We sell building toys online to families. We want a buildable remote-control robot: a two-wheeled figure with a head and arms, made from a pin-and-beam kit, that a child of eight builds, drives and rebuilds.

1. Volume is 50,000 sets a year. Factory cost aim is US$18 a set; we supply the 2.4 GHz handset and the phone app.
2. Pieces must fit our other kits: 8 mm hole pitch, 4.9 mm round holes, cross axles 4.75 mm across. No build step may need a tool, or more than 60 N of push or pull.
3. It drives at 0.4 m/s or more on hard floors and turns on the spot.
4. It plays for 45 minutes on a charge and charges from USB-C.
5. It stands on a 15 degree slope facing any way, switched on or off, and doesn't fall over when it starts, stops or reverses.
6. It is at most 300 mm tall with its arms down, 170 mm wide over the wheels, and 700 g.
7. Head, arms, hands and fingers can be posed and stay put. Each hand holds 10 g at arm's length.
8. The eyes show changing expressions, and it makes sounds.
9. It meets EN 71, ASTM F963 and IEC 62115. No child reaches the cell without a tool, and a blocked wheel must not overheat anything.
10. Sets travel unbuilt by parcel and must survive a 0.8 m drop. Most of our returns are dead electronics and torn wires, so whatever is wired arrives finished and tested, and any lead a child handles stands a 60 N pull.

The maker will be a general toy factory with plastics moulding, a toolroom, stamping, die casting, printing, electronics assembly and packing. It buys in motors, cells, fasteners and cable.

The designer's answer:

**What the brief loads**

At an estimated 600 g the robot weighs 5.9 N. I expect its centre of mass 98 mm up and 9 mm ahead of the wheel axis, because head and arms are high. That makes tipping the governing case, ahead of strength. The second case is a stretched arm with 10 g in its hand: about 42 N mm at the shoulder and 28 N mm at the elbow. The third is the child's hand, which must push every joint together and pull it apart.

**Two wheels that stand up when switched off**

A self-balancing drive needs a gyro and wheel sensing, and falls over when the switch goes off. I put a 30 mm roller 64 mm ahead of the axle instead. It carries 5.9 N × 9 / 64 = 0.8 N, so it skids sideways easily when the wheels turn against each other.

The wheels stand 120 mm apart. The tipping line from tyre to roller passes 40 mm from the centre of mass, which gives atan(40 / 98) = 22 degrees sideways.

Backward there is little in hand: the roller lifts at 9.81 × 9 / 98 = 0.9 m/s². The controller therefore ramps starts and reversals at 0.8 m/s². Two L beams also trail 64 mm behind the axle, 3.3 mm off the floor. Going over them takes a rise of about 22 mm, or 0.13 J, and even the unloaded wheels' 0.58 m/s holds only ½ × 0.6 × 0.58² = 0.10 J.

**Driven wheels, posed arms**

Servos at shoulders and elbows would mean at least six, some 54 g, and a large share of the $18. Only the wheels get motors. Head, antennae, arms and fingers are posed by hand and held by friction in the joints themselves.

**Four small gear stages between the wheels**

Each wheel has a 130-size brushed motor, 9,000 rpm unloaded at 3.7 V. It is a cheap, common toy motor, and it needs a reduction near 76:1. Three stages would need 4.2:1 each, so 51-tooth wheels 25.5 mm across at module 0.5. Four stages need only 34-tooth wheels, 17 mm across, and a 40-tooth last one. The ratio is (34/12)³ × 40/12 = 75.8, which gives 119 rpm and 0.58 m/s unloaded on 94 mm tyres.

- **Torque:** at 90 % a stage, a wheel gets 0.17 N m per amp above the idle 0.12 A. That is 0.04 N m at the rated 0.35 A and 0.07 N m at the driver's 0.51 A limit.
- **Need:** rolling at 4 % of the weight takes 0.04 × 5.9 N × 47 mm / 2 = 5.5 N mm a wheel.
- **Speed:** that load draws 0.12 + 0.0055 / 0.17 = 0.15 A, at which the motor still turns at about 8,700 rpm. That is 0.56 m/s, less a few per cent lost in the driver.
- **Last pinion:** 7.5 N on a 2.7 mm face is about 19 MPa at the driver's limit, and 11 MPa at the rated load. Nylon takes that, since even damp it yields only near 40 MPa.

The two trains stand back to back on three shared steel pins, with one plate between them. Gears and output shafts run in plain greased bores, since ball bearings would spend money on loads of a few newtons. The wheel axle passes through a beam beside the case, and that beam carries the weight, while the output shaft steadies the axle's end. About 2.5 N at a 20 mm overhang puts some 7 MPa in the acetal axle.

**One closed drive unit**

Motors, gears, cell, speaker and main board share one screwed ABS case, 71.8 mm wide, so it fits a nine-pitch gap. Separate motor and battery modules would give the child more leads to connect, and torn wires are what comes back. Nine pin holes in each side tie the case into the kit.

The cell is a protected 3.7 V, 500 mAh lithium polymer pouch. It lies on foam in its own walled pocket, with no door. The driver's limit puts 0.51² × 3.7 Ω = 1 W into a stalled motor, and the controller cuts that motor after one second.

**Pins that a child can pull out**

Pins and axles are acetal, which springs back; beams and nearly all connectors are ABS, which is cheaper and takes colour well. Each snap-in end of a pin has two prongs with beads, ramped at 30 degrees going in and 40 coming out. I estimate 12 N in and 17 N out. Cross holes clear the axle except at two short ribs, so the longest row needs about 50 N. Ribs along the full length would grip far harder.

A long pin holds two beams, and the first clicks behind a 5.02 mm ridge at about 23 N. A 5.06 mm ridge would take 30 N, and a beam over two such pins all of the 60 N allowed. Four long pins hold the chest's side beam. Pushed over all four, the end of a fifth pin and an axle, it would take 4 × 23 + 12 + 7 = 111 N. So three of the four go in from outside once the beam is on, one at a time, at 23 + 12 = 35 N each, and the beam itself takes 23 + 12 + 7 = 42 N.

A long axle pin has a 5.06 mm ridge, because its friction band is 5.0 mm across and a 5.02 mm ridge would hardly stand above it, so the side guard's beam wouldn't catch. These pins go in one at a time. The band drags by about 35 N mm / 2.5 mm = 14 N in each of two holes, which makes 30 + 2 × 14 = 58 N, and the bead brings it to about 60 N.

**Joints that hold a pose**

- **Shoulders, wrists, antennae:** axle pins with a fuller 5.0 mm band slip at about 35 N mm a hole. Each shoulder axis uses two holes: 70 N mm against 42.
- **Elbows:** a 10.2 mm ball sits between two acetal jaws and slips at about 54 N mm when new.
- **Fingers:** longer, thinner jaws in ABS hold 4 to 13 N mm against 2.
- **Neck:** a snap-together turntable holds 20 N mm against 4, and a tab on it stops the head at 125 degrees each way so the leads can't wind up.

Rubber rings would add pieces to lose.

**Eyes and their leads**

A single lamp can't show an expression, so each eye has a 7 × 5 LED matrix behind a smoked polycarbonate window. The ABS housing is welded shut. One four-core lead leaves through a clamping grommet rated at 70 N, hangs slack behind the neck and ends in a keyed plug at the back of the drive unit. Inside the case, two wires run to each motor and to the speaker, and three to the cell.

**How the pieces are made**

At 50,000 sets, injection moulding suits every plastic piece. Beams are drawn along their holes. Pins and axles are moulded lying down, and crossing holes need slides. One mould serves all colours of a shape, which spreads the tooling cost. Tyres are hollow TPE, stretched by hand into channels in the rims. Motors, cell, speaker, steel pins, screws, grommets and plugs are bought.

**Building and service**

The factory stacks motors and gears into the first gearbox, adds the plate and the second train, and lowers the other gearbox over them. It screws the pair into the case, fits speaker, cell and board, and closes the case. It also welds the eyes and snaps the neck turntable together.

The child builds chassis, torso, head, wheels and arms, and plugs in two leads. Four screws open the case for repair, once the eyes are unplugged and the right wheel and the beams pinned to that side are off.

**Check against the brief**

1. Cost: not costed. Shared moulds, brushed motors, plain bores and hand-posed arms serve it, but pieces, moulds, assembly and packing must be priced against the $18 before release. Remote control: not in the model yet; the main board needs a 2.4 GHz receiver that suits your handset and app.
2. Kit fit: met, with 8 mm pitch, 4.9 mm holes and 4.75 mm axles. No tools in the build: met. Hand force: to be tested; by estimate the longest row of cross holes takes about 50 N, a beam over two long pins 2 × 23 = 46 N, the chest's side beam 42 N, and a long axle pin about 60 N, which leaves nothing in hand, so a slimmer band, which also allows a lower ridge, has to be worked out for it. How firmly the long pins' ridge holds a beam has to be tried too.
3. Speed: met, 0.45 m/s on a hard floor, where the controller caps it. Turning on the spot: met; even at a friction of 1 the roller drags by only 0.8 N × 64 mm = 51 N mm, against 2 × 40 / 47 × 60 = 102 N mm from the wheels at their rated load.
4. Run time: to be tested, with the brushes that hold the robot on a slope. 45 minutes allows 0.67 A on average, and hard driving takes up to 0.9 A, which empties the cell in 33 minutes. Unless play proves to average under 0.67 A, a larger cell and pocket are needed. USB-C charging: met.
5. Slope: not met yet; 22 degrees sideways by estimate, and facing uphill it leans back on to the trailing beams, but nothing is sure to keep it from rolling. Starts and reversals: to be tested; the ramp leaves little margin.
6. Height: met, about 260 mm with antennae upright. Width: met, 152 mm over the axle ends. Mass: to be tested; 600 g estimated.
7. Poses and 10 g: to be tested. The elbow is the weak spot, since its jaws may relax to about 30 N mm against 28. Their thickness and squeeze must be reworked to keep more in hand.
8. Expressions and sound: met, with 35 LEDs in each eye and a 0.5 W speaker.
9. Cell behind screws: met. Standards and stall heat: to be tested.
10. Wired units finished at the factory: met. Their test before packing isn't laid down yet, and must be. Drop and lead pull: to be tested.

There are three other weaknesses, and all stay open. Running into a sill can pitch the robot forward, since that takes only about 0.085 J, and 0.58 m/s would bring 0.10 J. The controller therefore caps the speed at 0.45 m/s, by holding the motors to 3.1 V on average. That leaves ½ × 0.6 × 0.45² = 0.06 J, to be tried against a sill with both arms stretched forward, when it takes less to tip. There is no brake, so it may roll on a slope. At 15 degrees each wheel must hold 5.9 N × sin 15° × 47 mm / 2 = 36 N mm. Switched off, the motor's own drag, worth its idle 0.12 A, gives about 0.12 × 0.17 / 0.9⁴ = 0.031 N m, or 31 N mm, at the wheel, and what the gears add has to be measured. The rest must come from motors ordered with stiffer brushes; how stiff, and at what cost in run time, has to be worked out. The gear case has no seals against hair and grit; a felt ring round each output shaft, or another seal, has to be designed.

The model below has no receiver, no seals and nothing yet that makes sure of the hold on a slope, and its elbow jaws and long axle pins still need their rework. All this must be settled before it is released for tooling.

design.py (build123d, millimetres) builds the pieces and their assembly, and ends with product, the parts list, where each made piece names the folder of its shop programs. Part 1 of 3:

FILE: design.py
"""A two-wheeled toy robot, built from a pin-and-beam kit round a drive unit and two LED eyes."""

import itertools
import math
from contextlib import contextmanager
from functools import cache

from build123d import *


# ---- The kit's standard faces (8 mm pin-and-beam system)
# A pin goes in with 12 N and comes out with 17. An axle slides through each cross hole with about 7 N, 50 in the longest row of them, and into a socket with 15 to 25.
# As in all such kits, the moulds' gripping faces are held to 0.02, not the usual 0.1.
PITCH, WIDE, THICK, GAP = 8, 7.4, 7.8, 0.1
DRAFT = 0.7
HOLE, LAND = 4.9, 2.95                    # pin hole, and half the length of its bore
MOUTH = 5.8                               # its counterbore; 6.2 would leave too thin a rim
PIN, PIN_BORE, PEG_BORE, COLLAR = 4.8, 3.1, 2.9, 5.6
PIN_SLOT, PRONG = 1.6, 6.1                # the slot leaves two springy prongs this long
LIP, LIP_IN, LIP_OUT = 5.5, 30, 40        # over the prongs' beads, and the slant of their ramps going in and coming out
BAND, BAND_AT = 4.95, 3.3                 # over the prongs' friction band, and its middle from the collar's
RIDGE, WINDOW, WINDOW_AT = 5.02, 5.8, 5.3      # a long pin's middle beam clicks behind this low ridge with about 23 N; a window lets it spring
RIDGE_WIDE = 1.4                          # the ridge stands only on the crown of each prong, so that the pin can go oval under it
AXLE, AXLE_RIB = 4.75, 1.8
CROSS, CROSS_RIB = 4.85, 1.85             # the cross hole clears the axle,
GRIP, GRIP_LONG, SOCKET_GRIP = 4.71, 1, 4.4      # except between two short ribs that press on opposite tips; their length in a hole and in a socket
TUBE, SOCKET_REACH = 7.2, 12              # connectors: outside, and hole centre to socket mouth
TUBE_SOCKET, GUARD_SOCKET, ANTENNA_SOCKET, BLADE_PLUG = 6, 10.2, 7, 4.6      # depth of three axle sockets; the blade's ends this short of its first hole
BEND = math.degrees(math.atan2(4, 3))     # the bent beam's 3-4-5 angle
FRAME_LONG, FRAME_SHORT = 48, 32          # between its corner holes
SOCKET_LONG, JAW_CROSS, THROAT, ELBOW_THROAT = 16, -6, 10.3, 6.8      # from the ball: the socket's first hole, the cross hole in its jaws, and their root
PAD_AT, PAD_BEND = 10, 50                 # finger pad: first hole from the ball, and its slant

# ---- What keeps a pose. The loads in brackets are those of a stretched arm with 10 g in its hand
# The hinges turn on axle pins, whose fuller band slips at 35 N mm in each hole. A shoulder (42 N mm) has two holes on each axis,
# a wrist (13) one to roll and two to bend, an antenna (1) one. The turntable (4) slips at 20 N mm.
STIFF_BAND, STIFF_RIDGE = 5, 5.06      # a long axle pin's ridge has to stand clear above its band, or the middle beam doesn't catch
# Hard balls sit between the edges of a hole in each of two springy jaws: an elbow (28 N mm) slips at 54 N mm, a finger (2) at 4 to 13.
BALL = 10.2
JAW, JAW_T, JAW_TIP, JAW_SQUEEZE = 4.75, 2.8, 3.3, 0.15         # half the jaws' gap, their thickness and overhang, and how far the seated ball spreads each
ELBOW_JAW, ELBOW_T, ELBOW_TIP, ELBOW_SQUEEZE, ELBOW_LEAD = 4.1, 3.2, 3.6, 0.25, 9.3
ELBOW_CORE, ELBOW_CORES = 2, ((-10, -3.5), (-10, 3.5))          # two holes core the bridge between the elbow's jaws: their size, and their places from the ball
JAW_SEAT, ELBOW_SEAT = (2 * math.sqrt((BALL / 2) ** 2 - spread ** 2) for spread in (JAW + JAW_SQUEEZE, ELBOW_JAW + ELBOW_SQUEEZE))

# ---- Wheels and round ornaments
AXLE_Z, TRACK = 47, 120
TYRE_D, TYRE_W, TYRE_WALL, TREADS = 94, 24, 2.8, 12
RIM_D, RIM_W, SPOKE_PAIRS = 76, 20, 5
BEAD_D, BEAD_Z, BEAD_STRETCH = 73.2, (6.2, 8.8), 1.2          # the seat of the tyre's beads, their span from the middle
ROLLER_D, ROLLER_W, ROLLER_Y = 30, 20, -64
DISC_D, DISC_NOTCHES = 25.4, 6
WRIST_GEAR_TEETH, SPROCKET_D, SPROCKET_LUGS, DRUM_D, DRUM_LONG = 36, 40, 10, 32.6, 11
NECK_TEETH, NECK_PLATE = 28, 1.8
RACE_D, RACE_Z, RACE_SQUEEZE = 18.6, 5.7, 0.04                # the turntable's race, its underside over the chest's middle plane, and the hooks' preload
HOOKS, HOOK_T, HOOK_WIDE, HOOK_BARB = 4, 1.1, 6, 0.4
SLEEVE_D, SLEEVE_LONG, SLEEVE_FLOOR = 18, 15.8, -2.6

# ---- Panels: the face's arc as three (y, z), and the outline seen along z
SKIN, WEB = 1.8, 3
DECK_FACE = ((13, 11.9), (-6, 9.6), (-21.5, 0.8))
DECK_OUTLINE = ((4.1, 11.6), (41.5, 11.6), (43, 1), (30.5, -15.5), (15.5, -20), (4.1, -20))
DECK_HOLES, DECK_WEBS = ((-8, 0), (0, 0)), (7, 15.5)
BELLY_FACE = ((29, 5.2), (17, 9.8), (2, 11))
BELLY_OUTLINE = ((-20.5, 4.1), (-20.5, 27.5), (-4, 27.5), (3, 25.5), (11, 20), (18.5, 9), (18.5, 4.1))
BELLY_STRIP_FACE = ((5, 10.9), (0, 11.2), (-5, 10.9))
BELLY_HOLES, BELLY_WEBS = ((0, 0), (8, 0)), (7, 15)
BREAST_FACE = ((17.5, 4), (1.5, 9.3), (-8.5, 6.8))
BREAST_OUTLINE = ((4.1, 16.8), (42, 16.8), (42, 13), (33.5, 1.5), (27.5, -4.5), (20, -7.3), (4.1, -7.3))
BREAST_WEBS, BREAST_EYES, BREAST_ROD = (7.5, 24.5), (8, 24), (21, 0.5)
STUD_AT, STUD_SEAT, STRIP_PLUG_Y = (17.5, 1), 10.4, 13
FENDER_FACE = ((4.5, 5), (-6, 12.8), (-22, 15.6))
FENDER_OUTLINE = ((-26, -20.5), (-22, -12), (-17.5, -5.5), (-11, 1), (-3, 4), (8, 4), (11.5, 0), (11.5, -4.5), (14, -7), (14, -20.5))
SKIRT_FACE = ((8, 7.6), (-4, 8), (-16, 6.4))
SKIRT_OUTLINE = ((-15, -3), (-15, -9), (-10, -15), (1, -10), (5, 0), (5, 4.2), (-9, 4.2))
GUARD_FACE = ((19, 1), (7, 4.7), (-5, 3.8))
GUARD_OUTLINE = ((6.9, 4.1), (6.9, 13.5), (-8, 16.5), (-12.5, 13), (-17, 4.1), (-2, 4.1), (-2, -2.5), (8, -3.7), (11, -1), (11, 4.1))
BLADE_FACE = ((9, 4.8), (2, 5.1), (-5, 4.8))
BLADE_OUTLINE = ((0.1, -3.8), (0.1, 3.9), (14, 4.4), (19, 7.5), (31, 8), (42, -1), (41, -3.8))
BLADE_HOLES, BLADE_GROOVE = (22, 30), (8, 27)
FIN_FACE = ((26, 3), (12, 3.9), (-1, 3.9))
FIN_OUTLINE = ((-11, 0.1), (11, 0.1), (11, 15), (2, 25), (-2, 25), (-11, 15))
ROOF_ARC, ROOF_FOOT, ROOF_WALL, ROOF_LONG, ROOF_LUG = ((-28.1, 19.7), (-12, 16.1), (3.6, 9.4)), -3.7, 2.4, 24, (-24, 16)
ROOF_GROOVES, ROOF_GROOVE_X, ROOF_NOTCH = (5, 16), (-19, -3), (6, 10.5)      # along the roof, across it, and along its foot
GROOVE, GROOVE_DEEP = 0.9, 0.4
TILE_HIGH, HORN_LONG = 2.6, 16

# ---- Eyes
EYE, EYE_R, EYE_DEEP, EYE_WALL, BEZEL = 31.4, 10, 19, 1.4, 3
EYE_BOARD, EYE_BOARD_T, EYE_BOARD_Z = 27.4, 1.2, 13.4
EYE_HOLES, EYE_POSTS = ((-4, 5), (4, 5)), 9.8
LED_PITCH, LED_COLUMNS, LED_ROWS, EYE_PLUG_Y = 2.5, 7, 5, -9.6
GROMMET_Y, GROMMET_D, GROMMET_LONG, LEAD_D = -3, 6, 4, 1.6

# ---- Drive unit. Its pieces have x backward, y up and z outward, from the middle of the wheel axis
CASE_X, CASE_Y, CASE_Z, CASE_WALL, CASE_R = (-20.2, 36.2), (-30.6, 28.2), 35.9, 1.6, 4
CASE_HOLES = ((-16, 0), (16, 0), (-16, -8), (-8, -8), (-16, 24), (16, 24), (24, 24), (32, -8), (32, -16))
CASE_SCREWS, POST_D = ((-15.8, -26.2), (-15.8, 13.3), (31.8, 13.3), (31.8, -26.2)), 7
SCREW_CLEAR, SCREW_PILOT, SCREW_WELL = 2.5, 1.75, 4.5          # for 2.2 mm tapping screws
MODULE, SHIFT, BACKLASH, WHEEL_ADDENDUM = 0.5, 0.3, 0.1, 1.1      # the long addendum keeps a tooth in mesh with the shafts 0.3 apart
PINION_TEETH, WHEEL_TEETH, OUTPUT_TEETH = 12, 34, 40
STAGE, LAST_STAGE = MODULE * (PINION_TEETH + WHEEL_TEETH) / 2, MODULE * (PINION_TEETH + OUTPUT_TEETH) / 2
GEAR_FIRST_Z, GEAR_STEP, WHEEL_FACE, GEAR_LONG, GEAR_PIN, GEAR_PIN_LONG, OUTPUT_D, OUTPUT_BORE = 1.9, 3, 2.4, 5.7, 2, 32, 7.2, 4.4
MOTOR_AT, MOTOR_Z, MOTOR_D, MOTOR_FLAT, MOTOR_LONG, MOTOR_RPM = (16, -19), 6.7, 20, 15, 25, 9000    # 130-size motor
MOTOR_SHAFT, MOTOR_BOSS, MOTOR_TAIL = 5, (6, 1.6), (10, 2.3)      # its shaft as ordered; its front and rear boss, across and high
VOLTS, IDLE_AMPS, RATED_AMPS, STALL_AMPS, STAGE_EFFICIENCY = 3.7, 0.12, 0.35, 1, 0.9
SHUNT_OHMS, SHUNT_VOLTS = 0.39, 0.2                            # they set the motor driver's current limit
WELL = ((-11, -5), (-5, -11), (5.8, -11), (5.8, -26.7), (26.2, -26.7), (26.2, -9), (32.5, -4.5), (32.5, 6.5), (24.5, 12), (17.5, 14.3), (7, 14.3), (2, 11), (-5, 11), (-11, 5))
PLATE_Z, WELL_Z, BOX_WALL, EAR_Z, GEARBOX_EARS = 1.4, 14.2, 1.2, 3.4, ((-1.5, -15.2), (-2.5, 15.2))
BOARD_X, BOARD_Y, BOARD_Z, BOARD_T, BOARD_RAIL = (1.5, 34), 18.2, 33.6, 1.6, 26
SWITCH_AT, USB_AT, EYE_SOCKETS_AT = 0, 13.5, (-11.6, -22.8)      # along z, on the board's rear edge
BOARD_PLUGS = {"left motor": 27.4, "cell": 19.4, "speaker": -19.8, "right motor": -27.4}      # along z, on its front edge
SPEAKER_D, SPEAKER_T, SPEAKER_Y = 23, 4.5, -5
EYE_SOCKET, EYE_PLUG = (9.9, 4.8, 7.6), (10.6, 6.4, 12)        # JST PH socket and the plug's grip: wide, high, long
CELL, CELL_AT, FOAM, POCKET_WALL = (14, 8, 50), (-4.7, -23.6), (12, 2, 40), 1.8

# ---- Layout. Beams lie in layers one pitch apart, and the pin between two layers sits half a pitch from each.
HALF = PITCH / 2
ROLLER_ARM_X, BRACKET_X, LAMP_X, RAIL_X = 16, 24, 32, 40      # chassis layers
DECK_Y, RAIL_FRONT, BUMPER = -32, -40, (-56, 39)
SKID_Y = 32
WAIST_X, WAIST_Y, WAIST_Z, BELLY_AT = 32, FRAME_SHORT / 2, 103, (-24, 79)
TILE_X, TOP_BEAM_X, SIDE_X, STRUT_X, GUARD_X, SHOULDER_X = 16, 24, 32, 40, 48, 56        # chest layers
CHEST_FOOT, STRUT_FOOT, STRUT = (-32, 111), (16, 111), 40
NECK_S, NECK_N, NECK_REACH, NECK_ANGLE, NECK_HIGH, NECK_SHANK = 32, 15.7, 18, 75, 26, 14
CHEEK_X, EAR_X = 40, 48                                       # head layers across
HOOD_Y, EYE_BEAM_Y, HEAD_FRAME_Y, NAPE_Y = 16, 24, 32, 80     # from the face backward
JAW_Z, HEAD_FRAME_Z, BROW_Z = 8, 24, 40                       # from the chin upward
EYE_AT, EAR_AT, ANTENNA_LEAN, ANTENNA_BLADE = (20, 19.9, 19), (HEAD_FRAME_Y, 16), 22.5, 16.6
ARM_OUT, HORN_AT, UPPER_ARM, FOREARM, WRIST, PALM, FINGER_PITCH = 16, 18, 26, 32, 24, 24, 12
FINGERS = ("first", "second", "third")
POSE = {
    "left": dict(swing=18, spread=31, twist=30, elbow=71, tilt=9, roll=65, bend=8, curl=32, thumb=(41, 17, 197)),
    "right": dict(swing=-20, spread=11, twist=43, elbow=92, tilt=0, roll=40, bend=29, curl=19, thumb=(40, 25, -78)),
}

# ---- Ranges in degrees; those of hinges run from the pose to where two pieces meet
NECK_RANGE, ELBOW_RANGE, FINGER_CURL = [-125, 125], (0, 125), 35
SPREAD_RANGE = {"left": [-19, 39], "right": [-5, 68]}
BEND_RANGE = {"left": [-103, 87], "right": [-124, 55]}
THUMB_RANGE = {"left": [-100, 60], "right": [-100, 50]}
ANTENNA_RANGE = {"left": [-45, 92], "right": [-133, 185]}

COLOURS = {
    "Green": "#3fbd8b", "Dark": "#606368", "Grey": "#b4b8be", "Black": "#1d1e21", "White": "#f1f1f1",
    "Yellow": "#f0cd1e", "Amber": "#e6bb10", "Blue": "#1c78d2", "Red": "#e03426",
}

O, X, Y, Z = Vector(0, 0, 0), Vector(1, 0, 0), Vector(0, 1, 0), Vector(0, 0, 1)
UP = (Align.CENTER, Align.CENTER, Align.MIN)
SLOPE = math.tan(math.radians(DRAFT))


def polar(length, angle, start=(0, 0)):
    return (start[0] + length * math.cos(math.radians(angle)), start[1] + length * math.sin(math.radians(angle)))


def bearing(a, b):
    return math.degrees(math.atan2(b[1] - a[1], b[0] - a[0]))


def apex(a, from_a, b, from_b):
    """The corner of a triangle, to the left of the line from a to b."""
    base = math.dist(a, b)
    return polar(from_a, bearing(a, b) + math.degrees(math.acos((from_a ** 2 + base ** 2 - from_b ** 2) / (2 * from_a * base))), a)


# The chest's side beam, from its top front hole; the strut closes the triangle that sets the chest's slope.
SIDE_KNEE = polar(3 * PITCH, 180 + BEND)
SIDE_FOOT, SIDE_END = (polar(k * PITCH, 180 + 2 * BEND, SIDE_KNEE) for k in (1, 2))
STRUT_TOP = apex(CHEST_FOOT, math.dist(SIDE_FOOT, (5 * PITCH, 0)), STRUT_FOOT, STRUT)
CHEST_SLOPE = bearing(CHEST_FOOT, STRUT_TOP) - bearing(SIDE_FOOT, (5 * PITCH, 0))
SHOULDER = polar(PITCH, bearing(STRUT_TOP, STRUT_FOOT), STRUT_TOP)
CHEST_AT = polar(-math.hypot(*SIDE_FOOT), CHEST_SLOPE + bearing((0, 0), SIDE_FOOT), CHEST_FOOT)
BREAST_AT = polar(3 * PITCH, 180 + BEND + CHEST_SLOPE, CHEST_AT)
BREAST_HOLES = ((0, 0), polar(PITCH, CHEST_SLOPE + BEND - 90))

# The gear train, from the motor to the output at (0, 0). The first pinion's tips pass the third wheel's by 0.5, wherever they float on their pins.
FIRST_AT = polar(STAGE, 90, MOTOR_AT)
SECOND_AT = polar(STAGE, 52.5, FIRST_AT)
GEARS_AT = (FIRST_AT, SECOND_AT, apex((0, 0), LAST_STAGE, SECOND_AT, STAGE))
GEARS_Z = tuple(GEAR_FIRST_Z + k * GEAR_STEP for k in range(4))
RATIO = (WHEEL_TEETH / PINION_TEETH) ** 3 * OUTPUT_TEETH / PINION_TEETH
LIMIT_AMPS = SHUNT_VOLTS / SHUNT_OHMS
TORQUE_PER_AMP = VOLTS * (1 - IDLE_AMPS / STALL_AMPS) / (MOTOR_RPM * math.pi / 30) * RATIO * STAGE_EFFICIENCY ** 4      # N m at the wheel

EYE_MOUTH = (BOARD_X[1] + GAP, BOARD_Y + BOARD_T + EYE_SOCKET[1] / 2)

UNIT = Plane((0, 0, AXLE_Z), x_dir=Y, z_dir=X).location
CHEST = Pos(0, *CHEST_AT) * Rot(CHEST_SLOPE, 0, 0)
HEAD = CHEST * Pos(0, NECK_S - NECK_REACH, NECK_N) * Rot(NECK_ANGLE - 90, 0, 0) * Pos(0, -EAR_AT[0], NECK_HIGH)

# ======== Features that many pieces share

def turned(*profile):
    """A solid of revolution about z through (radius, z)."""
    with BuildPart() as part:
        with BuildSketch(Plane.XZ):
            Polygon(*profile, align=None)
        revolve(axis=Axis.Z)
    return part.part


def both_ways(*half):
    """A (radius, z) profile followed by its mirror image below z = 0."""
    return [*half, *((r, -z) for r, z in half[::-1] if z)]


def post(d, start, end):
    """A drafted round boss on z: d across at start, narrower at end."""
    return turned((0, start), (d / 2, start), (d / 2 - SLOPE * abs(end - start), end), (0, end))


def drafted(sketch, start, end, inward=1):
    """A sketch drawn along z from start to end; it narrows by the draft, or widens if inward is -1."""
    with BuildPart() as part:
        extrude(sketch, amount=abs(end - start), taper=inward * DRAFT)
    return Pos(0, 0, start) * (part.part if end > start else part.part.mirror(Plane.XY))


def slab(sketch, half, inward=1):
    """A sketch drawn to both sides of the parting at z = 0."""
    with BuildPart() as part:
        add(drafted(sketch, 0, half, inward))
        mirror(about=Plane.XY)
    return part.part


def twin(shape):
    """The other hand of a piece."""
    with BuildPart() as part:
        add(shape)
        mirror(about=Plane.XZ, mode=Mode.REPLACE)
    return part.part


def oblong(long, wide):
    with BuildSketch() as sketch:
        Rectangle(long, wide)
    return sketch.sketch


def circle(d):
    with BuildSketch() as sketch:
        Circle(d / 2)
    return sketch.sketch


@cache
def cross(span=CROSS, rib=CROSS_RIB):
    with BuildSketch() as sketch:
        Rectangle(span + 1, rib)
        Rectangle(rib, span + 1)
        add(Rot(0, 0, 45) * circle(span), mode=Mode.INTERSECT)
    return sketch.sketch


@cache
def pin_hole():
    return turned(*both_ways((HOLE / 2, LAND), (MOUTH / 2 - 0.03, LAND), (MOUTH / 2, PITCH / 2), (0, PITCH / 2)))


@cache
def grip_ribs(start, end):
    """Two ribs along z with ramped ends, which press on the axle's tips at +x and -x."""
    with BuildPart() as part:
        add(turned((GRIP / 2, start), (GRIP / 2, end), (CROSS / 2 + 0.1, end + 0.6), (CROSS / 2 + 0.1, start - 0.6)))
        Box(PITCH, CROSS_RIB + 0.6, 4 * FRAME_SHORT, mode=Mode.INTERSECT)
    return part.part


@cache
def cross_hole(grip=GRIP_LONG):
    """A cross hole along the mould's pull: it grips in the middle and has a lead-in at each end."""
    with BuildPart() as part:
        extrude(cross(), amount=LAND)
        loft([Pos(0, 0, LAND) * cross(), Pos(0, 0, PITCH / 2) * cross(CROSS + 0.25, CROSS_RIB + 0.4)], ruled=True)
        mirror(about=Plane.XY)
        add(Rot(0, 0, 90) * grip_ribs(-grip / 2, grip / 2), mode=Mode.SUBTRACT)
    return part.part


def hub(d=TUBE + 0.4):
    return turned(*both_ways((d / 2, 0), (d / 2 - SLOPE * THICK / 2, THICK / 2), (0, THICK / 2)))


def cross_socket(depth):
    """A blind cross hole up from z = 0, along the mould's pull: it tapers to a grip at its floor."""
    with BuildPart() as part:
        loft([cross(CROSS + 0.1, CROSS_RIB + 0.16), Pos(0, 0, depth - LAND) * cross()], ruled=True)
        extrude(Pos(0, 0, depth - LAND) * cross(), amount=LAND)
        add(grip_ribs(depth - 2.3, depth + 1), mode=Mode.SUBTRACT)
    return part.part


def cross_bore(start, way, depth, turn=0, grip=None):
    """A straight cross hole from start, as a side core forms it; its ribs run between the two depths of grip."""
    way = Vector(way).normalized()
    mouth = Plane(start, x_dir=X if abs(way.Z) > 0.9 else Z, z_dir=way).location * Rot(0, 0, turn)
    with BuildPart() as part:
        extrude(mouth * cross(), amount=depth)
        if grip:
            add(mouth * grip_ribs(*grip), mode=Mode.SUBTRACT)
    return part.part


def through_bore(middle, way, half, grip=GRIP_LONG):
    """A cross hole that two cores form, which meet at its ribs."""
    return cross_bore(Vector(middle) - way * half, way, 2 * half, grip=(half - grip / 2, half + grip / 2))


def socket_bore(floor, way, depth=PITCH):
    """A blind cross hole; its ribs rise from the floor, so that the core draws out."""
    return cross_bore(floor, way, depth, grip=(-1, SOCKET_GRIP))


def strip(a, b, wide=WIDE):
    """The outline of a beam from one hole to another."""
    with BuildSketch() as sketch:
        with Locations(((a[0] + b[0]) / 2, (a[1] + b[1]) / 2)):
            SlotCenterToCenter(math.dist(a, b), wide, rotation=bearing(a, b))
    return sketch.sketch


def crossed_beams():
    return [slab(strip(polar(-PITCH, angle), polar(PITCH, angle)), THICK / 2) for angle in (0, 90)]


def ring(count, radius, start=0):
    return [polar(radius, start + 360 * k / count) for k in range(count)]


# ======== Beams and frames

@cache
def beam_pocket():
    """The waisted recess in a beam's face, between two holes along x."""
    with BuildSketch() as sketch:
        Rectangle(PITCH / 2, WIDE - 2.1)
        with GridLocations(PITCH, 0, 2, 1):
            Circle(MOUTH / 2 + 0.9, mode=Mode.SUBTRACT)
    with BuildPart() as part:
        extrude(Pos(0, 0, PITCH / 2) * sketch.sketch, amount=LAND - PITCH / 2, taper=3)
        mirror(about=Plane.XY)
    return part.part


def beam(*corners, keyed=(), turn=0):
    """A hole at each pitch along the corners, and a recess between them; those numbered in keyed are cross holes."""
    holes = [corners[0]]
    for a, b in zip(corners, corners[1:]):
        holes += [polar(k * PITCH, bearing(a, b), a) for k in range(1, round(math.dist(a, b) / PITCH) + 1)]
    with BuildPart() as part:
        for a, b in zip(corners, corners[1:]):
            add(slab(strip(a, b), THICK / 2))
        with Locations(*(at for k, at in enumerate(holes) if k not in keyed)):
            add(pin_hole(), mode=Mode.SUBTRACT)
        for k in keyed:
            with Locations(Location(holes[k], turn)):
                add(cross_hole(), mode=Mode.SUBTRACT)
        with Locations(*(Location(polar(PITCH / 2, bearing(a, b), a), bearing(a, b)) for a, b in zip(holes, holes[1:]))):
            add(beam_pocket(), mode=Mode.SUBTRACT)
    return part.part


def straight_beam(holes):
    return beam((0, 0), ((holes - 1) * PITCH, 0))


def make_beam_2():
    return straight_beam(2)


def make_beam_3():
    return straight_beam(3)


def make_beam_5():
    return straight_beam(5)


def make_beam_7():
    return straight_beam(7)


def make_beam_9():
    return straight_beam(9)


def make_beam_11():
    return straight_beam(11)


def make_l_beam_2x3():
    return beam((0, PITCH), (0, 0), (2 * PITCH, 0), keyed=(1, 3))


def make_l_beam_2x4():
    return beam((0, PITCH), (0, 0), (3 * PITCH, 0), keyed=(4,))


def make_l_beam_3x3():
    return beam((0, 2 * PITCH), (0, 0), (2 * PITCH, 0))


def make_l_beam_5x5():
    return beam((0, 4 * PITCH), (0, 0), (4 * PITCH, 0))


def make_bent_beam():
    return beam((6 * PITCH, 0), (0, 0), SIDE_KNEE, SIDE_END, keyed=(0, 9, 11))


def make_strut():
    """It carries the shoulder, and the cross hole at its foot holds the side guard level."""
    return beam((0, 0), (STRUT + PITCH, 0), keyed=(STRUT // PITCH,), turn=-bearing(STRUT_TOP, STRUT_FOOT))


def make_shoulder_link():
    return straight_beam(4)


def make_spacer():
    with BuildPart() as part:
        add(turned(*both_ways((WIDE / 2, 0), (WIDE / 2 - SLOPE * THICK / 2, THICK / 2), (0, THICK / 2))))
        add(pin_hole(), mode=Mode.SUBTRACT)
    return part.part


def frame_side_holes():
    """The round holes through the frame's sides, each as its centre and its way out."""
    return [(Vector(x, s * FRAME_SHORT / 2), s * Y) for s in (1, -1) for x in (-2 * PITCH, 2 * PITCH)] + [(Vector(s * FRAME_LONG / 2, y), s * X) for s in (1, -1) for y in (-PITCH, 0, PITCH)]


def make_frame():
    """An open frame of 5 x 7 pitches with holes in three directions; the middle of each long side is keyed."""
    with BuildSketch() as outside:
        RectangleRounded(FRAME_LONG + WIDE, FRAME_SHORT + WIDE, WIDE / 2)
    with BuildSketch() as opening:
        Rectangle(FRAME_LONG - WIDE, FRAME_SHORT - WIDE)
        for at, way in frame_side_holes():
            with Locations(at - way * (LAND + 0.9)):
                Rectangle(2, MOUTH + 0.2, rotation=bearing((0, 0), tuple(way)))      # room for a pin's lip
    with BuildPart() as part:
        add(slab(outside.sketch, THICK / 2))
        add(slab(opening.sketch, THICK / 2, -1), mode=Mode.SUBTRACT)
        with GridLocations(2 * PITCH, FRAME_SHORT, 4, 2):
            add(pin_hole(), mode=Mode.SUBTRACT)
        with Locations(*(Plane(at, z_dir=way) for at, way in frame_side_holes())):
            add(pin_hole(), mode=Mode.SUBTRACT)
        for way in (Y, -Y):
            add(cross_bore(way * (FRAME_SHORT / 2 - HALF), way, PITCH, grip=(-1, GRIP_LONG + 0.3)), mode=Mode.SUBTRACT)
    return part.part


def make_yoke():
    """The cross that ends the forearm's cage."""
    with BuildPart() as part:
        add(crossed_beams())
        add(pin_hole(), mode=Mode.SUBTRACT)
        with Locations(*ring(4, PITCH)):
            add(cross_hole(), mode=Mode.SUBTRACT)
    return part.part


# ======== Pins and axles

@cache
def prongs(units, band, bore=PIN_BORE):
    """A hollow pin up from z = 0. Its slot leaves two prongs, each with a friction band and a bead that cams in and out."""
    tip, ledge, r = units * PITCH - GAP, units * PITCH - PITCH / 2 + LAND, PIN / 2
    ramp = lambda radius: (radius, ledge + (radius - HOLE / 2) / math.tan(math.radians(LIP_OUT)))
    nose = (LIP / 2 - (tip - ramp(LIP / 2)[1]) * math.tan(math.radians(LIP_IN)) - 0.05, tip)
    swell = lambda z: [(r, z - 0.9), (band / 2, z - 0.5), (band / 2, z + 0.5), (r, z + 0.9)]
    crest = (STIFF_RIDGE if band == STIFF_BAND else RIDGE) / 2
    ridge = [(r, HALF + LAND - 0.2), (crest, HALF + LAND + 0.3), (crest, HALF + LAND + 0.6), (r, PITCH + 0.7)]
    bands = swell(BAND_AT) if units == 1 else swell(HALF) + swell(PITCH + BAND_AT)
    with BuildPart() as part:
        if units > 1:
            add(turned((0, ridge[0][1]), *ridge, (0, ridge[-1][1])))
            Box(PITCH, RIDGE_WIDE, tip, align=UP, mode=Mode.INTERSECT)
        add(turned((0, 0), (r, 0), *bands, ramp(r), ramp(LIP / 2), nose, (0, tip)))
        with BuildSketch():
            SlotOverall(LIP + 0.04, HOLE - 0.04)      # bands and beads fade toward the slot, so a prong need only yield by the bead's height
        extrude(amount=tip, mode=Mode.INTERSECT)
        add(post(bore, tip, 0), mode=Mode.SUBTRACT)
        with BuildSketch(Plane.XZ):
            with Locations((0, tip)):
                RectangleRounded(PIN_SLOT, 2 * PRONG, 0.5)
            if units > 1:
                with Locations((0, WINDOW_AT)):
                    RectangleRounded(PIN_SLOT, WINDOW, 0.5)
        extrude(amount=PITCH, both=True, mode=Mode.SUBTRACT)
    return part.part


@cache
def pin_end(units, band=BAND):
    """One end of a friction pin, up from the middle of its collar."""
    with BuildPart() as part:
        add(prongs(units, band))
        add(turned((PIN / 2 - 0.3, 0), (COLLAR / 2, 0), (COLLAR / 2, 0.9), (PIN / 2 - 0.3, 0.9)))
    return part.part


def shaft(start, end):
    """A length of cross axle on z with a lead-in at both ends."""
    with BuildPart() as part:
        extrude(Pos(0, 0, start) * cross(AXLE, AXLE_RIB), amount=end - start)
        add(turned((0, start), (1.9, start), (2.9, start + 1), (2.9, end - 1), (1.9, end), (0, end)), mode=Mode.INTERSECT)
    return part.part


def pin(units):
    with BuildPart() as part:
        add(pin_end(units))
        add(pin_end(1), rotation=(180, 0, 0))
    return part.part


def axle_pin(units, axle_units=1):
    with BuildPart() as part:
        add(pin_end(units, STIFF_BAND))
        add(turned((0, 0), (COLLAR / 2, 0), (COLLAR / 2, 0.9), (0, 0.9)))
        add(shaft(GAP - axle_units * PITCH, 0.9))
    return part.part


def make_pin():
    return pin(1)


def make_long_pin():
    return pin(2)


def make_axle_pin():
    return axle_pin(1)


def make_long_axle_pin():
    return axle_pin(2)


def make_stub_axle_pin():
    return axle_pin(1, 0.5)


def make_double_axle_pin():
    return axle_pin(1, 2)


def axle(units):
    return shaft(GAP - units * PITCH / 2, units * PITCH / 2 - GAP)


def make_axle_1():
    return axle(1)


def make_axle_2():
    return axle(2)


def make_axle_3():
    return axle(3)


def make_axle_4():
    return axle(4)


def make_axle_5():
    return axle(5)


def make_axle_6():
    return axle(6)


def make_axle_7():
    return axle(7)


def make_axle_9():
    return axle(9)


def make_axle_10():
    return axle(10)


def make_axle_11():
    return axle(11)


# ======== Connectors

def joiner(units, grip=GRIP_LONG):
    half = units * PITCH / 2 - GAP
    with BuildPart() as part:
        add(turned(*both_ways((TUBE / 2, half - 0.3), (TUBE / 2 - 0.3, half), (0, half))))
        add(through_bore(O, Z, half, grip), mode=Mode.SUBTRACT)
    return part.part


def make_half_bush():
    return joiner(0.5)


def make_bush():
    return joiner(1)


def make_joiner_2():
    """Its ribs are long enough for two axles that meet in the middle."""
    return joiner(2, HALF)


def make_joiner_3():
    with BuildPart() as part:
        add(joiner(3))
        with Locations(*((0, y, z) for y in (-TUBE / 2 - 1.5, TUBE / 2 + 1.5) for z in (-1.6, 1.6))):
            Cylinder(1.9, PITCH, rotation=(0, 90, 0), mode=Mode.SUBTRACT)      # finger notches
    return part.part


def connector(*angles, stub=None, hole=pin_hole, depth=PITCH):
    """A hole on z, with an axle socket at each angle round it; stub is the angle and length of a cross axle in one with it."""
    reach = SOCKET_REACH - GAP
    with BuildPart() as part:
        add(hub(WIDE))
        for angle in angles:
            way = Vector(polar(1, angle))
            with Locations(Plane((0, 0, 0), x_dir=Z, z_dir=way)):
                add(turned((0, 0), (TUBE / 2, 0), (TUBE / 2, reach - 0.3), (TUBE / 2 - 0.3, reach), (0, reach)))
            add(socket_bore(way * (reach - depth), way), mode=Mode.SUBTRACT)
        if stub:
            add(Plane(O, x_dir=Z, z_dir=polar(1, stub[0])) * shaft(0, stub[1]))      # slides run square to each other, so a slanted end is a stub
        add(hole(), mode=Mode.SUBTRACT)
    return part.part


def make_end_connector():
    return connector(0)


def make_bent_connector():
    return connector(0, stub=(180 - ANTENNA_LEAN, 28), hole=cross_hole, depth=ANTENNA_SOCKET)


def make_knuckle():
    """Its cross hole grips a stub from each side."""
    return connector(0, hole=lambda: cross_hole(HALF))


def make_guard_connector():
    return connector(0, 90, hole=cross_hole)


def make_square_connector():
    return connector(0, 90)


def make_neck_connector():
    """Moulded in the axles' acetal. A round, cored shank buttresses the stub that carries the head."""
    post_axis = Plane(O, x_dir=Z, z_dir=polar(1, NECK_ANGLE))
    with BuildPart() as part:
        add(connector(0, stub=(NECK_ANGLE, NECK_HIGH + 2.5 * PITCH - GAP)))
        add(post_axis * turned((0, 0), (TUBE / 2, 0), (TUBE / 2, NECK_SHANK - 0.3), (TUBE / 2 - 0.3, NECK_SHANK), (0, NECK_SHANK)))
        add(slab(strip(polar(6, NECK_ANGLE), polar(NECK_SHANK - 3, NECK_ANGLE), wide=2), HALF, -1), mode=Mode.SUBTRACT)
        add(pin_hole(), mode=Mode.SUBTRACT)
    return part.part


def cross_block(*keyed):
    """A short beam whose holes cross: a cross hole along y where keyed is true, else a pin hole along z."""
    last = (len(keyed) - 1) * PITCH
    with BuildSketch() as plan:
        add(strip((-2 * keyed[0], 0), (last + 2 * keyed[-1], 0)))
        with Locations(*((k * PITCH, 0) for k in range(len(keyed)) if keyed[k])):
            Rectangle(2 * PITCH, WIDE) if keyed[0] and keyed[-1] else Rectangle(PITCH, WIDE)
    with BuildPart() as part:
        add(slab(plan.sketch, THICK / 2))
        with BuildSketch(Plane.XZ):
            with Locations((last / 2, 0)):
                Rectangle(last + WIDE + 0.2, THICK + 0.2)
            for end, is_keyed in zip(vertices().group_by(Axis.X), (keyed[0], keyed[-1])):
                if is_keyed:
                    fillet(end, WIDE / 2)
        extrude(amount=PITCH, both=True, mode=Mode.INTERSECT)
        for k, is_keyed in enumerate(keyed):
            add(through_bore((k * PITCH, 0, 0), Y, PITCH) if is_keyed else Pos(k * PITCH, 0) * pin_hole(), mode=Mode.SUBTRACT)
    return part.part


def make_cross_block():
    return cross_block(False, True)


def make_double_cross_block():
    return cross_block(True, False, True)


def make_centre_cross_block():
    return cross_block(False, True, False)


def make_curved_tube():
    """A quarter bend whose ends look along x and y, cored from below."""
    reach, centre = SOCKET_REACH - GAP, (PITCH, PITCH)
    with BuildLine() as path:
        FilletPolyline((reach, 0), (0, 0), (0, reach), radius=PITCH)
    with BuildSketch() as pocket:
        add(strip(polar(PITCH - 0.3, 215, centre), polar(PITCH - 0.3, 235, centre), wide=3))
    with BuildPart() as part:
        with BuildSketch(Plane((reach, 0, 0), x_dir=Y, z_dir=X)):
            Circle(TUBE / 2)
        sweep(path=path.wire())
        add(drafted(pocket.sketch, -4, 1.6), mode=Mode.SUBTRACT)
        for way in (X, Y):
            add(socket_bore(way * (reach - TUBE_SOCKET), way), mode=Mode.SUBTRACT)
    return part.part


# ======== Ball joints and hands

def ball_socket(outline, back, root, jaw, jaw_t, tip, seat, round_holes, cross_holes):
    """Two springy jaws, jaw_t thick, that look along x; the ball snaps into a hole in the pad at each one's tip."""
    outside = (PITCH + WIDE) / 2
    with BuildSketch() as throat:
        Rectangle(BALL, 2 * jaw)
        with Locations((-tip, 0)):
            RectangleRounded(root - tip, 2 * (outside - jaw_t), 1.5, align=(Align.MAX, Align.CENTER))
    with BuildPart() as part:
        add(slab(outline, WIDE / 2))
        add(Pos((tip + 1 + back) / 2, 0) * slab(oblong(tip + 1 - back, 2 * outside), WIDE / 2))
        add(slab(throat.sketch, THICK / 2, -1), mode=Mode.SUBTRACT)
        with BuildSketch(Plane.XZ):
            with Locations((tip - 20, 0)):
                RectangleRounded(40, WIDE + 0.2, WIDE / 2 - 0.2)
        extrude(amount=2 * PITCH, both=True, mode=Mode.INTERSECT)
        Cylinder(seat / 2, 3 * PITCH, rotation=(90, 0, 0), mode=Mode.SUBTRACT)
        for at in round_holes:
            add(Pos(at) * pin_hole(), mode=Mode.SUBTRACT)
        for at in cross_holes:
            add(Pos(at) * cross_hole(), mode=Mode.SUBTRACT)
    return part.part


def jaw_recesses():
    """The long recess in each jaw's outer face."""
    face = (PITCH + WIDE) / 2
    return [Plane((0, s * (face - 0.8), 0), x_dir=X, z_dir=s * Y) * drafted(strip((JAW_CROSS, 0), (-0.4, 0), wide=CROSS + 0.05), 0, 2, -1) for s in (1, -1)]


def make_finger_socket():
    holes = [(-SOCKET_LONG, -PITCH / 2), (-SOCKET_LONG, PITCH / 2)]
    with BuildPart() as part:
        add(ball_socket(strip(*holes, wide=WIDE - 0.2), -14, THROAT, JAW, JAW_T, JAW_TIP, JAW_SEAT, [], holes))
        add(jaw_recesses(), mode=Mode.SUBTRACT)
        add(cross_bore((JAW_CROSS, -2 * PITCH, 0), Y, 4 * PITCH), mode=Mode.SUBTRACT)
        add(Pos(-12.8, 0) * turned(*both_ways((0.9, 0), (1, THICK / 2), (0, THICK / 2))), mode=Mode.SUBTRACT)
    return part.part


def make_elbow_socket():
    holes = [(-SOCKET_LONG, 0), (-SOCKET_LONG - PITCH, 0)]
    with BuildPart() as part:
        add(ball_socket(strip((-THROAT - 2, 0), holes[1]), -THROAT - 2, ELBOW_THROAT, ELBOW_JAW, ELBOW_T, ELBOW_TIP, ELBOW_SEAT, holes[:1], holes[1:]))
        add(Plane.YZ * post(ELBOW_LEAD + 0.1, PITCH, 0), mode=Mode.SUBTRACT)      # a groove in each jaw leads the ball in
        with Locations(*ELBOW_CORES):
            add(slab(circle(ELBOW_CORE), THICK / 2, -1), mode=Mode.SUBTRACT)
    return part.part


def make_finger():
    with BuildPart() as part:
        Sphere(BALL / 2, rotation=(0, 0, 180))
        with Locations(Plane((0, 0, 0), x_dir=Z, z_dir=X)):
            Cylinder(1.6, PAD_AT - 2.6, align=UP)
        add(slab(strip((PAD_AT, 0), polar(PITCH, PAD_BEND, (PAD_AT, 0))), THICK / 2))
        for k in range(3):
            add(Location(polar(k * PITCH / 2, PAD_BEND, (PAD_AT, 0)), PAD_BEND) * cross_hole(), mode=Mode.SUBTRACT)
        add(turned(*both_ways((1.5, 0), (1.6, BALL / 2), (0, BALL / 2))), mode=Mode.SUBTRACT)
    return part.part


def make_ball():
    with BuildPart() as part:
        Sphere(BALL / 2)
        Box(BALL + 1, BALL + 1, THICK, mode=Mode.INTERSECT)
        add(cross_hole(), mode=Mode.SUBTRACT)
    return part.part


def make_palm():
    """A thin T with a full boss at the wrist; it lies between two finger sockets."""
    half, knuckles = PITCH / 4 - GAP, [(PALM, -PITCH / 2), (PALM, PITCH / 2)]
    with BuildPart() as part:
        add(slab(strip((1, 0), (PALM, 0), wide=TUBE), half))
        add(slab(strip(*knuckles), half))
        add(turned((0, -half), (WIDE / 2, -half), (WIDE / 2 + 0.05, 0), (WIDE / 2 - 0.03, THICK - half), (0, THICK - half)))
        add(Pos(0, 0, PITCH / 4) * pin_hole(), mode=Mode.SUBTRACT)
        with BuildSketch():
            with Locations((PITCH, 0), (2 * PITCH, 0)):
                Circle(HOLE / 2)
        extrude(amount=half, both=True, mode=Mode.SUBTRACT)
        with Locations(*knuckles):
            add(cross_hole(), mode=Mode.SUBTRACT)
    return part.part


# ======== Wheels, gears and discs

def make_rim():
    """Each of the tyre's beads lies in a channel, between the rim's lip and a rib; its seat tapers toward the rib."""
    r, half, seat, (rib, lip) = RIM_D / 2, RIM_W / 2, BEAD_D / 2, BEAD_Z
    spokes = [slab(strip(polar(5.6, 18 * way), polar(seat - 1.7, 11 * way), wide=2), 2.6) for way in (1, -1)]
    with BuildPart() as part:
        add(turned(*both_ways((seat - 1.9, 0), (seat - 1.4, half), (r - 0.3, half), (r, half - 0.3), (r, lip + 0.1), (seat + 0.1, lip),
                              (seat - 0.1, rib), (r, rib - 0.1), (r, rib - 1.2), (seat, rib - 1.4))))
        with PolarLocations(0, SPOKE_PAIRS):
            add(spokes)
        add(hub(11))
        add(cross_hole(), mode=Mode.SUBTRACT)
    return part.part


def make_tyre():
    """A hollow motorcycle tyre with slashed tread; its beads are 2 % under size, and snap over the rim's lips into their channels."""
    crown, shoulder, seat, half = TYRE_D / 2, TYRE_D / 2 - 5.5, (BEAD_D - BEAD_STRETCH) / 2, TYRE_W / 2
    clear, (inner, outer) = RIM_D / 2 + GAP, BEAD_Z
    wall = [(shoulder, half), (shoulder - 1.2, half), (clear + 0.2, RIM_W / 2), (clear, outer), (seat, outer), (seat, inner), (clear, inner), (shoulder + 0.2, half - 4.2)]
    with BuildPart() as part:
        with BuildSketch(Plane.XZ):
            with BuildLine():
                tread = ThreePointArc((shoulder, -half), (crown, 0), (shoulder, half))
                Polyline(*wall)
                ThreePointArc((shoulder + 0.2, half - 4.2), (crown - TYRE_WALL, 0), (shoulder + 0.2, 4.2 - half))
                Polyline(*((r, -z) for r, z in wall))
            make_face()
        revolve(axis=Axis.Z)
        cuts = []
        for along, slant, phase, deep in ((0.36, 22, 0.1, 0.6), (0.64, -22, 0.6, 0.6), (0.17, 38, 0.45, 0.7), (0.83, -38, 0.95, 0.7)):
            at, way = tread @ along, tread % along
            face = Plane((at.X, 0, at.Y), x_dir=Y, z_dir=(way.Y, 0, -way.X))
            cuts += [Rot(0, 0, 360 * (k + phase) / TREADS) * face.location * Location((0, 0, -deep), slant) for k in range(TREADS)]
        with Locations(*cuts):
            Box(18, 1.1, 2, align=UP, mode=Mode.SUBTRACT)
    return part.part


def make_roller():
    r, half, boss = ROLLER_D / 2, ROLLER_W / 2, 3 * PITCH / 2 - 2 * GAP
    with BuildPart() as part:
        add(turned(*both_ways((r - 2.2, 5.4), (r, 5.6), (r, 7), (r - 1.2, 7.2), (r - 1.2, 8.4), (r - 0.3, 8.6),
                              (r - 0.3, half), (r - 3.2, half), (r - 3.8, 0.9), (TUBE / 2 + 0.15, 0.9), (TUBE / 2, boss), (0, boss))))
        with Locations(*ring(6, 7.6)):
            Cylinder(2.4, 3, mode=Mode.SUBTRACT)
        add(through_bore(O, Z, boss), mode=Mode.SUBTRACT)
    return part.part


def make_sleeve():
    """The upper arm's ribbed sleeve; its broad band is at z < 0."""
    r, half = SLEEVE_D / 2, SLEEVE_LONG / 2
    ribs = [point for z in (-0.6, 2.8) for point in ((r - 2.6, z - 0.1), (r - 0.6, z), (r - 0.6, z + 1.3), (r - 2.6, z + 1.4))]
    with BuildPart() as part:
        add(turned((0, SLEEVE_FLOOR), (r - 2.2, SLEEVE_FLOOR), (r - 2, -half), (r - 0.4, -half), (r, 0.4 - half), (r, -2.9),
                   (r - 0.4, -2.5), (r - 0.4, -1.9), (r - 2.6, -1.8), *ribs, (r - 2.6, half), (r - 4.2, half), (r - 4.35, 0.4), (0, 0.4)))
        add(through_bore((0, 0, SLEEVE_FLOOR), Z, HALF, 2 * GRIP_LONG), mode=Mode.SUBTRACT)
    return part.part


def make_disc():
    """The notched disc that serves as lamp, hub cap and ear."""
    r = DISC_D / 2
    with BuildPart() as part:
        add(turned(*both_ways((r, 0), (r - 0.05, 1.5), (r - 0.7, 2), (9, 2), (8.6, 3.2), (7.4, 3.2), (7.2, 0.8), (0, 0.8))))
        add(hub())
        with BuildSketch():
            with PolarLocations(r, DISC_NOTCHES, 30):
                RectangleRounded(4.6, 4, 1.4)
            for angle in range(45, 360, 90):
                SlotArc(Edge.make_circle(5.5, start_angle=angle - 16, end_angle=angle + 16), 2.3)
        extrude(amount=2, both=True, mode=Mode.SUBTRACT)
        add(cross_hole(), mode=Mode.SUBTRACT)
    return part.part


def ornament_tooth(teeth, low, bevel):
    """A straight-flanked tooth of module 1 that meshes with nothing; it rises from z = low, and is bevelled from z = bevel."""
    r = teeth / 2
    with BuildSketch() as section:
        Polygon((r - 1.9, -1.15), (r + 0.9, -0.5), (r + 0.9, 0.5), (r - 1.9, 1.15), align=None)
    with BuildPart() as part:
        add(drafted(section.sketch, low, THICK / 2))
        with BuildSketch(Plane.XZ):
            Polygon((r + 1, bevel), (r + 1, THICK), (r - 1.7, THICK), (r - 1.7, THICK / 2 - 0.1), align=None)
        extrude(amount=2, both=True, mode=Mode.SUBTRACT)
        if not low:
            mirror(about=Plane.XY)
    return part.part


def make_wrist_gear():
    r = WRIST_GEAR_TEETH / 2
    with BuildPart() as part:
        add(turned(*both_ways((r - 1.2, 0), (r - 1.27, THICK / 2), (r - 3.6, THICK / 2), (r - 3.7, 0.9), (0, 0.9))))
        with Locations(*ring(4, PITCH)):
            add(hub(TUBE))
            add(cross_hole(), mode=Mode.SUBTRACT)
        Cylinder(3.2, 3, mode=Mode.SUBTRACT)
        with PolarLocations(0, WRIST_GEAR_TEETH):
            add(ornament_tooth(WRIST_GEAR_TEETH, 0, 1.4))
    return part.part


def make_sprocket():
    """A drum with a ring of lugs; the wrist's axle pin turns in its middle."""
    r = DRUM_D / 2
    with BuildSketch() as lugs:
        Circle(SPROCKET_D / 2)
        with PolarLocations(SPROCKET_D / 2, SPROCKET_LUGS, 18):
            RectangleRounded(4, 5.4, 1.4, mode=Mode.SUBTRACT)
        Circle(r - 0.5, mode=Mode.SUBTRACT)
    with BuildPart() as part:
        add(turned((0, -0.9), (r - 1.5, -0.9), (r - 1.45, -THICK / 2), (r - 0.05, -THICK / 2), (r, 0), (r - SLOPE * DRUM_LONG, DRUM_LONG), (r - 1.4, DRUM_LONG), (r - 1.55, 0.9), (0, 0.9)))
        extrude(lugs.sketch, amount=1.7, both=True)
        add(crossed_beams())
        add(pin_hole(), mode=Mode.SUBTRACT)
        with Locations(*ring(4, PITCH)):
            add(cross_hole(), mode=Mode.SUBTRACT)
        with Locations(*ring(4, 10.6, 45)):
            Cylinder(2.6, 3, mode=Mode.SUBTRACT)
    return part.part


def neck_room():
    """The hollow of the turntable's ring, under its top plate."""
    return post(NECK_TEETH - 4.8, -THICK / 2, THICK / 2 - NECK_PLATE)


def hook_windows():
    """Over each hook, the way for the steel that forms its ledge."""
    ledge = RACE_Z - GAP - PITCH
    with BuildPart() as part:
        add(turned((RACE_D / 2 - 2, ledge), (RACE_D / 2 - RACE_SQUEEZE, ledge), (RACE_D / 2 - RACE_SQUEEZE, ledge + 1), (RACE_D / 2 + GAP, THICK / 2), (RACE_D / 2 - 2, THICK / 2)))
        add(hook_lanes(), mode=Mode.INTERSECT)
    return part.part


def hook_lanes():
    with BuildSketch() as sketch:
        with PolarLocations(RACE_D / 2 - 1.25, HOOKS):
            Rectangle(HALF, HOOK_WIDE, align=(Align.MIN, Align.CENTER))
    return drafted(sketch.sketch, THICK / 2, -THICK / 2)


def make_neck_ring():
    """The turntable's toothed top; x points backward. Its hooks run under the base's race, its lug carries the neck, and its tab stops on the chest tiles."""
    r, top, lug_z, race = NECK_TEETH / 2, THICK / 2, NECK_N - PITCH, RACE_D / 2
    with BuildPart() as hooks:
        add(turned((race + 0.15, GAP - top), (race + HOOK_T, GAP - top), (race + HOOK_T + 0.1, top - 1), (race - HOOK_BARB, top - 1), (race - HOOK_BARB, RACE_Z - PITCH - 0.5)))
        add(hook_lanes(), mode=Mode.INTERSECT)
    with BuildPart() as part:
        add(post(NECK_TEETH - 2.3, -top, top))
        add(Pos(r + 1.5, 0) * drafted(oblong(7, 2.8), -top, -1))
        add(Location((PITCH - 2, 0, 0), 90) * Rot(180, 0, 0) * web(((-PITCH, -lug_z), (0, -lug_z), (PITCH, -lug_z)), 3.6, top))
        with PolarLocations(0, NECK_TEETH):
            add(ornament_tooth(NECK_TEETH, -top, 0.4))
        add(neck_room(), mode=Mode.SUBTRACT)
        add(hooks.part)
        add(hook_windows(), mode=Mode.SUBTRACT)
    return part.part


def make_neck_base():
    """The turntable's lower half: a hollow race on a lug that two axles hold in the chest. It is drawn from the chest's middle plane"""
    r, top = RACE_D / 2, PITCH + THICK / 2 - NECK_PLATE - GAP
    with BuildPart() as part:
        add(Plane.YZ * beam((-PITCH, 0), (PITCH, 0), keyed=(0, 2)))
        add(turned((0, WIDE / 2 - 0.3), (r - 1.3, WIDE / 2), (r - 1.1, RACE_Z), (r, RACE_Z), (r, top - 0.6), (r - 0.5, top), (0, top)))
        add(post(RACE_D - 4.6, top, RACE_Z - 0.2), mode=Mode.SUBTRACT)
    return part.part


# ======== Panels. Each is moulded along z, its face up.

@cache
def behind(face, sink=0, tail=()):
    """All that lies under a panel's face, lowered by sink; tail carries the face on past its first point."""
    a, b, c = ((y, z - sink) for y, z in face)
    end = (a, *tail)[-1]
    with BuildPart() as part:
        with BuildSketch(Plane.YZ):
            with BuildLine():
                ThreePointArc(a, b, c)
                Polyline(c, (-90, c[1]), (-90, -60), (90, -60), (90, end[1]), *tail[::-1], a)
            make_face()
        extrude(amount=90, both=True)
    return part.part


def skin(face, outline, corner=1):
    with BuildPart() as part:
        with BuildSketch():
            Polygon(*outline, align=None)
            fillet(vertices(), corner)
        extrude(amount=30, both=True)
        add(behind(face), mode=Mode.INTERSECT)
        add(behind(face, SKIN), mode=Mode.SUBTRACT)
    return part.part


def web(holes, thick=WEB, top=20, turn=0, r=TUBE / 2):
    """A drafted web that hangs from top, with a cross hole along y at each (x, z) unless turn is None."""
    first, last = holes[0], holes[-1]
    down, low = bearing(first, last) - 90, min(first[1], last[1]) - r
    lean = 0.03 * (top - low)
    with BuildPart() as part:
        with BuildSketch(Plane.XZ):
            with Locations(*{first, last}):
                Circle(r)
            Polygon((first[0] - r, first[1]), *([polar(r, down, first), polar(r, down, last)] if first != last else []),
                    (last[0] + r, last[1]), (last[0] + r + lean, top), (first[0] - r - lean, top), align=None)
        extrude(amount=thick, both=True)
        with BuildSketch(Plane.YZ):
            Polygon((-thick / 2, low - 1), (thick / 2, low - 1), (thick / 2 + SLOPE * (top - low), top), (-thick / 2 - SLOPE * (top - low), top), align=None)
        extrude(amount=60, both=True, mode=Mode.INTERSECT)
        if turn is not None:
            add([cross_bore((x, -thick, z), Y, 2 * thick, turn, (-1, 2 * thick + 1)) for x, z in holes], mode=Mode.SUBTRACT)
    return part.part


def under(face, *shapes):
    """Webs and bosses, cut off in the middle of a panel's wall."""
    return [shape & behind(face, SKIN / 2) for shape in shapes]

def strip_outline(y0, y1):
    return ((-THICK / 2, y0), (THICK / 2, y0), (THICK / 2, y1), (-THICK / 2, y1))


@cache
def make_deck_a():
    with BuildPart() as part:
        add(skin(DECK_FACE, DECK_OUTLINE))
        add(under(DECK_FACE, *(Location((x, 0, 0), 90) * web(DECK_HOLES) for x in DECK_WEBS)))
        add(under(DECK_FACE, drafted(strip((6, -18.7), (14, -18.7), wide=2), 4, -4)))
        with BuildSketch():
            with Locations(Location((24, -7.5), -27)):
                with GridLocations(0, 2.6, 1, 3):
                    SlotOverall(11, 1.2)
        extrude(amount=20, mode=Mode.SUBTRACT)
    return part.part


def make_deck_b():
    return twin(make_deck_a())


def make_deck_strip():
    with BuildPart() as part:
        add(skin(DECK_FACE, strip_outline(-18.5, DECK_OUTLINE[0][1]), 0.5))
        add(under(DECK_FACE, Rot(0, 0, 90) * web(DECK_HOLES)))
    return part.part


@cache
def make_belly_a():
    with BuildPart() as part:
        add(skin(BELLY_FACE, BELLY_OUTLINE))
        add(under(BELLY_FACE, *(Pos(0, y) * web(BELLY_HOLES) for y in BELLY_WEBS)))
        with BuildSketch():
            with Locations((11, 10.8)):
                SlotOverall(5.4, 1.3)
        extrude(amount=20, mode=Mode.SUBTRACT)
    return part.part


def make_belly_b():
    return twin(make_belly_a())


def make_belly_strip():
    with BuildPart() as part:
        add(skin(BELLY_STRIP_FACE, [(x, y) for y, x in strip_outline(BELLY_OUTLINE[0][0], BELLY_OUTLINE[-1][0])], 0.5))
        add(under(BELLY_STRIP_FACE, web(BELLY_HOLES)))
    return part.part


def breast_web(x):
    return Location((x, 0, 0), 90) * web(BREAST_HOLES, turn=-CHEST_SLOPE)


@cache
def make_breastplate_a():
    top = BREAST_OUTLINE[0][1]
    with BuildPart() as eye:
        with BuildSketch(Plane.YZ):
            with Locations(BREAST_ROD):
                Circle(TUBE / 2)
            Polygon((top - 1.5, 4), (top - 1.5, 3.2), polar(TUBE / 2 - 0.1, 190, BREAST_ROD), BREAST_ROD, polar(TUBE / 2 - 0.1, 90, BREAST_ROD), align=None)
        extrude(amount=PITCH, both=True)
        add(Pos(0, top, BREAST_ROD[1]) * slab(oblong(THICK, 30), PITCH), mode=Mode.INTERSECT)
    with BuildPart() as part:
        add(skin(BREAST_FACE, BREAST_OUTLINE, 0.8))
        add(under(BREAST_FACE, *map(breast_web, BREAST_WEBS)))
        with Locations(*((x + 0.1 * (x < 10), 0) for x in BREAST_EYES)):
            add(eye.part)
        add(cross_bore((0, *BREAST_ROD), X, BREAST_EYES[-1] + HALF, grip=(BREAST_EYES[-1] + HALF - GRIP_LONG - 0.2, 4 * PITCH)), mode=Mode.SUBTRACT)
        with Locations((*STUD_AT, STUD_SEAT)):
            add([post(10, -2.4, 0), post(WIDE + 0.2, -1.2, -THICK / 2 - LAND)])
            Cylinder(HOLE / 2, 2 * PITCH, mode=Mode.SUBTRACT)
    return part.part


def make_breastplate_b():
    return twin(make_breastplate_a())


def make_breast_strip():
    with BuildPart() as part:
        add(skin(BREAST_FACE, strip_outline(BREAST_OUTLINE[-1][1], BREAST_OUTLINE[0][1]), 2.4))
        add(under(BREAST_FACE, breast_web(0), Pos(0, STRIP_PLUG_Y) * post(TUBE - 0.2, 10, 2.5)))
        add(cross_bore((0, STRIP_PLUG_Y, 0), Z, 12, grip=(-1, 4.4)), mode=Mode.SUBTRACT)
    return part.part


@cache
def make_fender_a():
    low = -2 * PITCH
    with BuildPart() as part:
        add(skin(FENDER_FACE, FENDER_OUTLINE))
        add(under(FENDER_FACE, post(TUBE, 12, GAP), drafted(strip((-2 * PITCH, low), (0, low)), 16, PITCH + GAP)))
        with Locations((0, 0, 0), (0, low, PITCH)):
            add(cross_socket(PITCH / 2 + GAP), mode=Mode.SUBTRACT)
        with Locations((-PITCH, low), (-2 * PITCH, low)):
            add(post(HOLE + 0.3, PITCH, 13), mode=Mode.SUBTRACT)
        with BuildSketch():
            for k in range(3):
                with Locations((-6.5 - k, -5.6 - 2.5 * k)):
                    SlotOverall(9 - k, 1.2)
        extrude(amount=20, mode=Mode.SUBTRACT)
    return part.part


def make_fender_b():
    return twin(make_fender_a())


@cache
def make_skirt_a():
    with BuildPart() as part:
        add(skin(SKIRT_FACE, SKIRT_OUTLINE))
        add(under(SKIRT_FACE, Location((-1.8, 0, 0), 90) * web(((0, 0),), 3.6, 10)))
    return part.part


def make_skirt_b():
    return twin(make_skirt_a())


def socket_under(start, end):
    """A round socket along x on z = 0, filled up to the panel above it."""
    return Location(((start + end) / 2, 0, 0), 90) * web(((0, 0),), end - start - 0.3, 6, None)


@cache
def make_guard_a():
    """A shoulder guard: its boss takes a pin in the arm's link, its socket the curved tube."""
    mouth = GUARD_OUTLINE[0][0]
    with BuildPart() as part:
        add(skin(GUARD_FACE, GUARD_OUTLINE, 0.6))
        add(under(GUARD_FACE, Pos(0, PITCH) * socket_under(-4.8, mouth)))
        add(turned((0, GAP), (TUBE / 2 - 0.05, GAP), (TUBE / 2, 3.6), (TUBE / 2 - 0.07, PITCH), (TUBE / 2 - 1, PITCH + 1), (0, PITCH + 1)))
        add(cross_socket(PITCH), mode=Mode.SUBTRACT)
        add(socket_bore((mouth - GUARD_SOCKET, PITCH, 0), X, 12), mode=Mode.SUBTRACT)
    return part.part


def make_guard_b():
    return twin(make_guard_a())


def blade_pockets():
    """The recess between the blade's pin holes, on the side toward +y and toward -y."""
    return (Pos(sum(BLADE_HOLES) / 2, 0) * Rot(90, 0, 0) * beam_pocket()).solids().sort_by(Axis.Y, reverse=True)
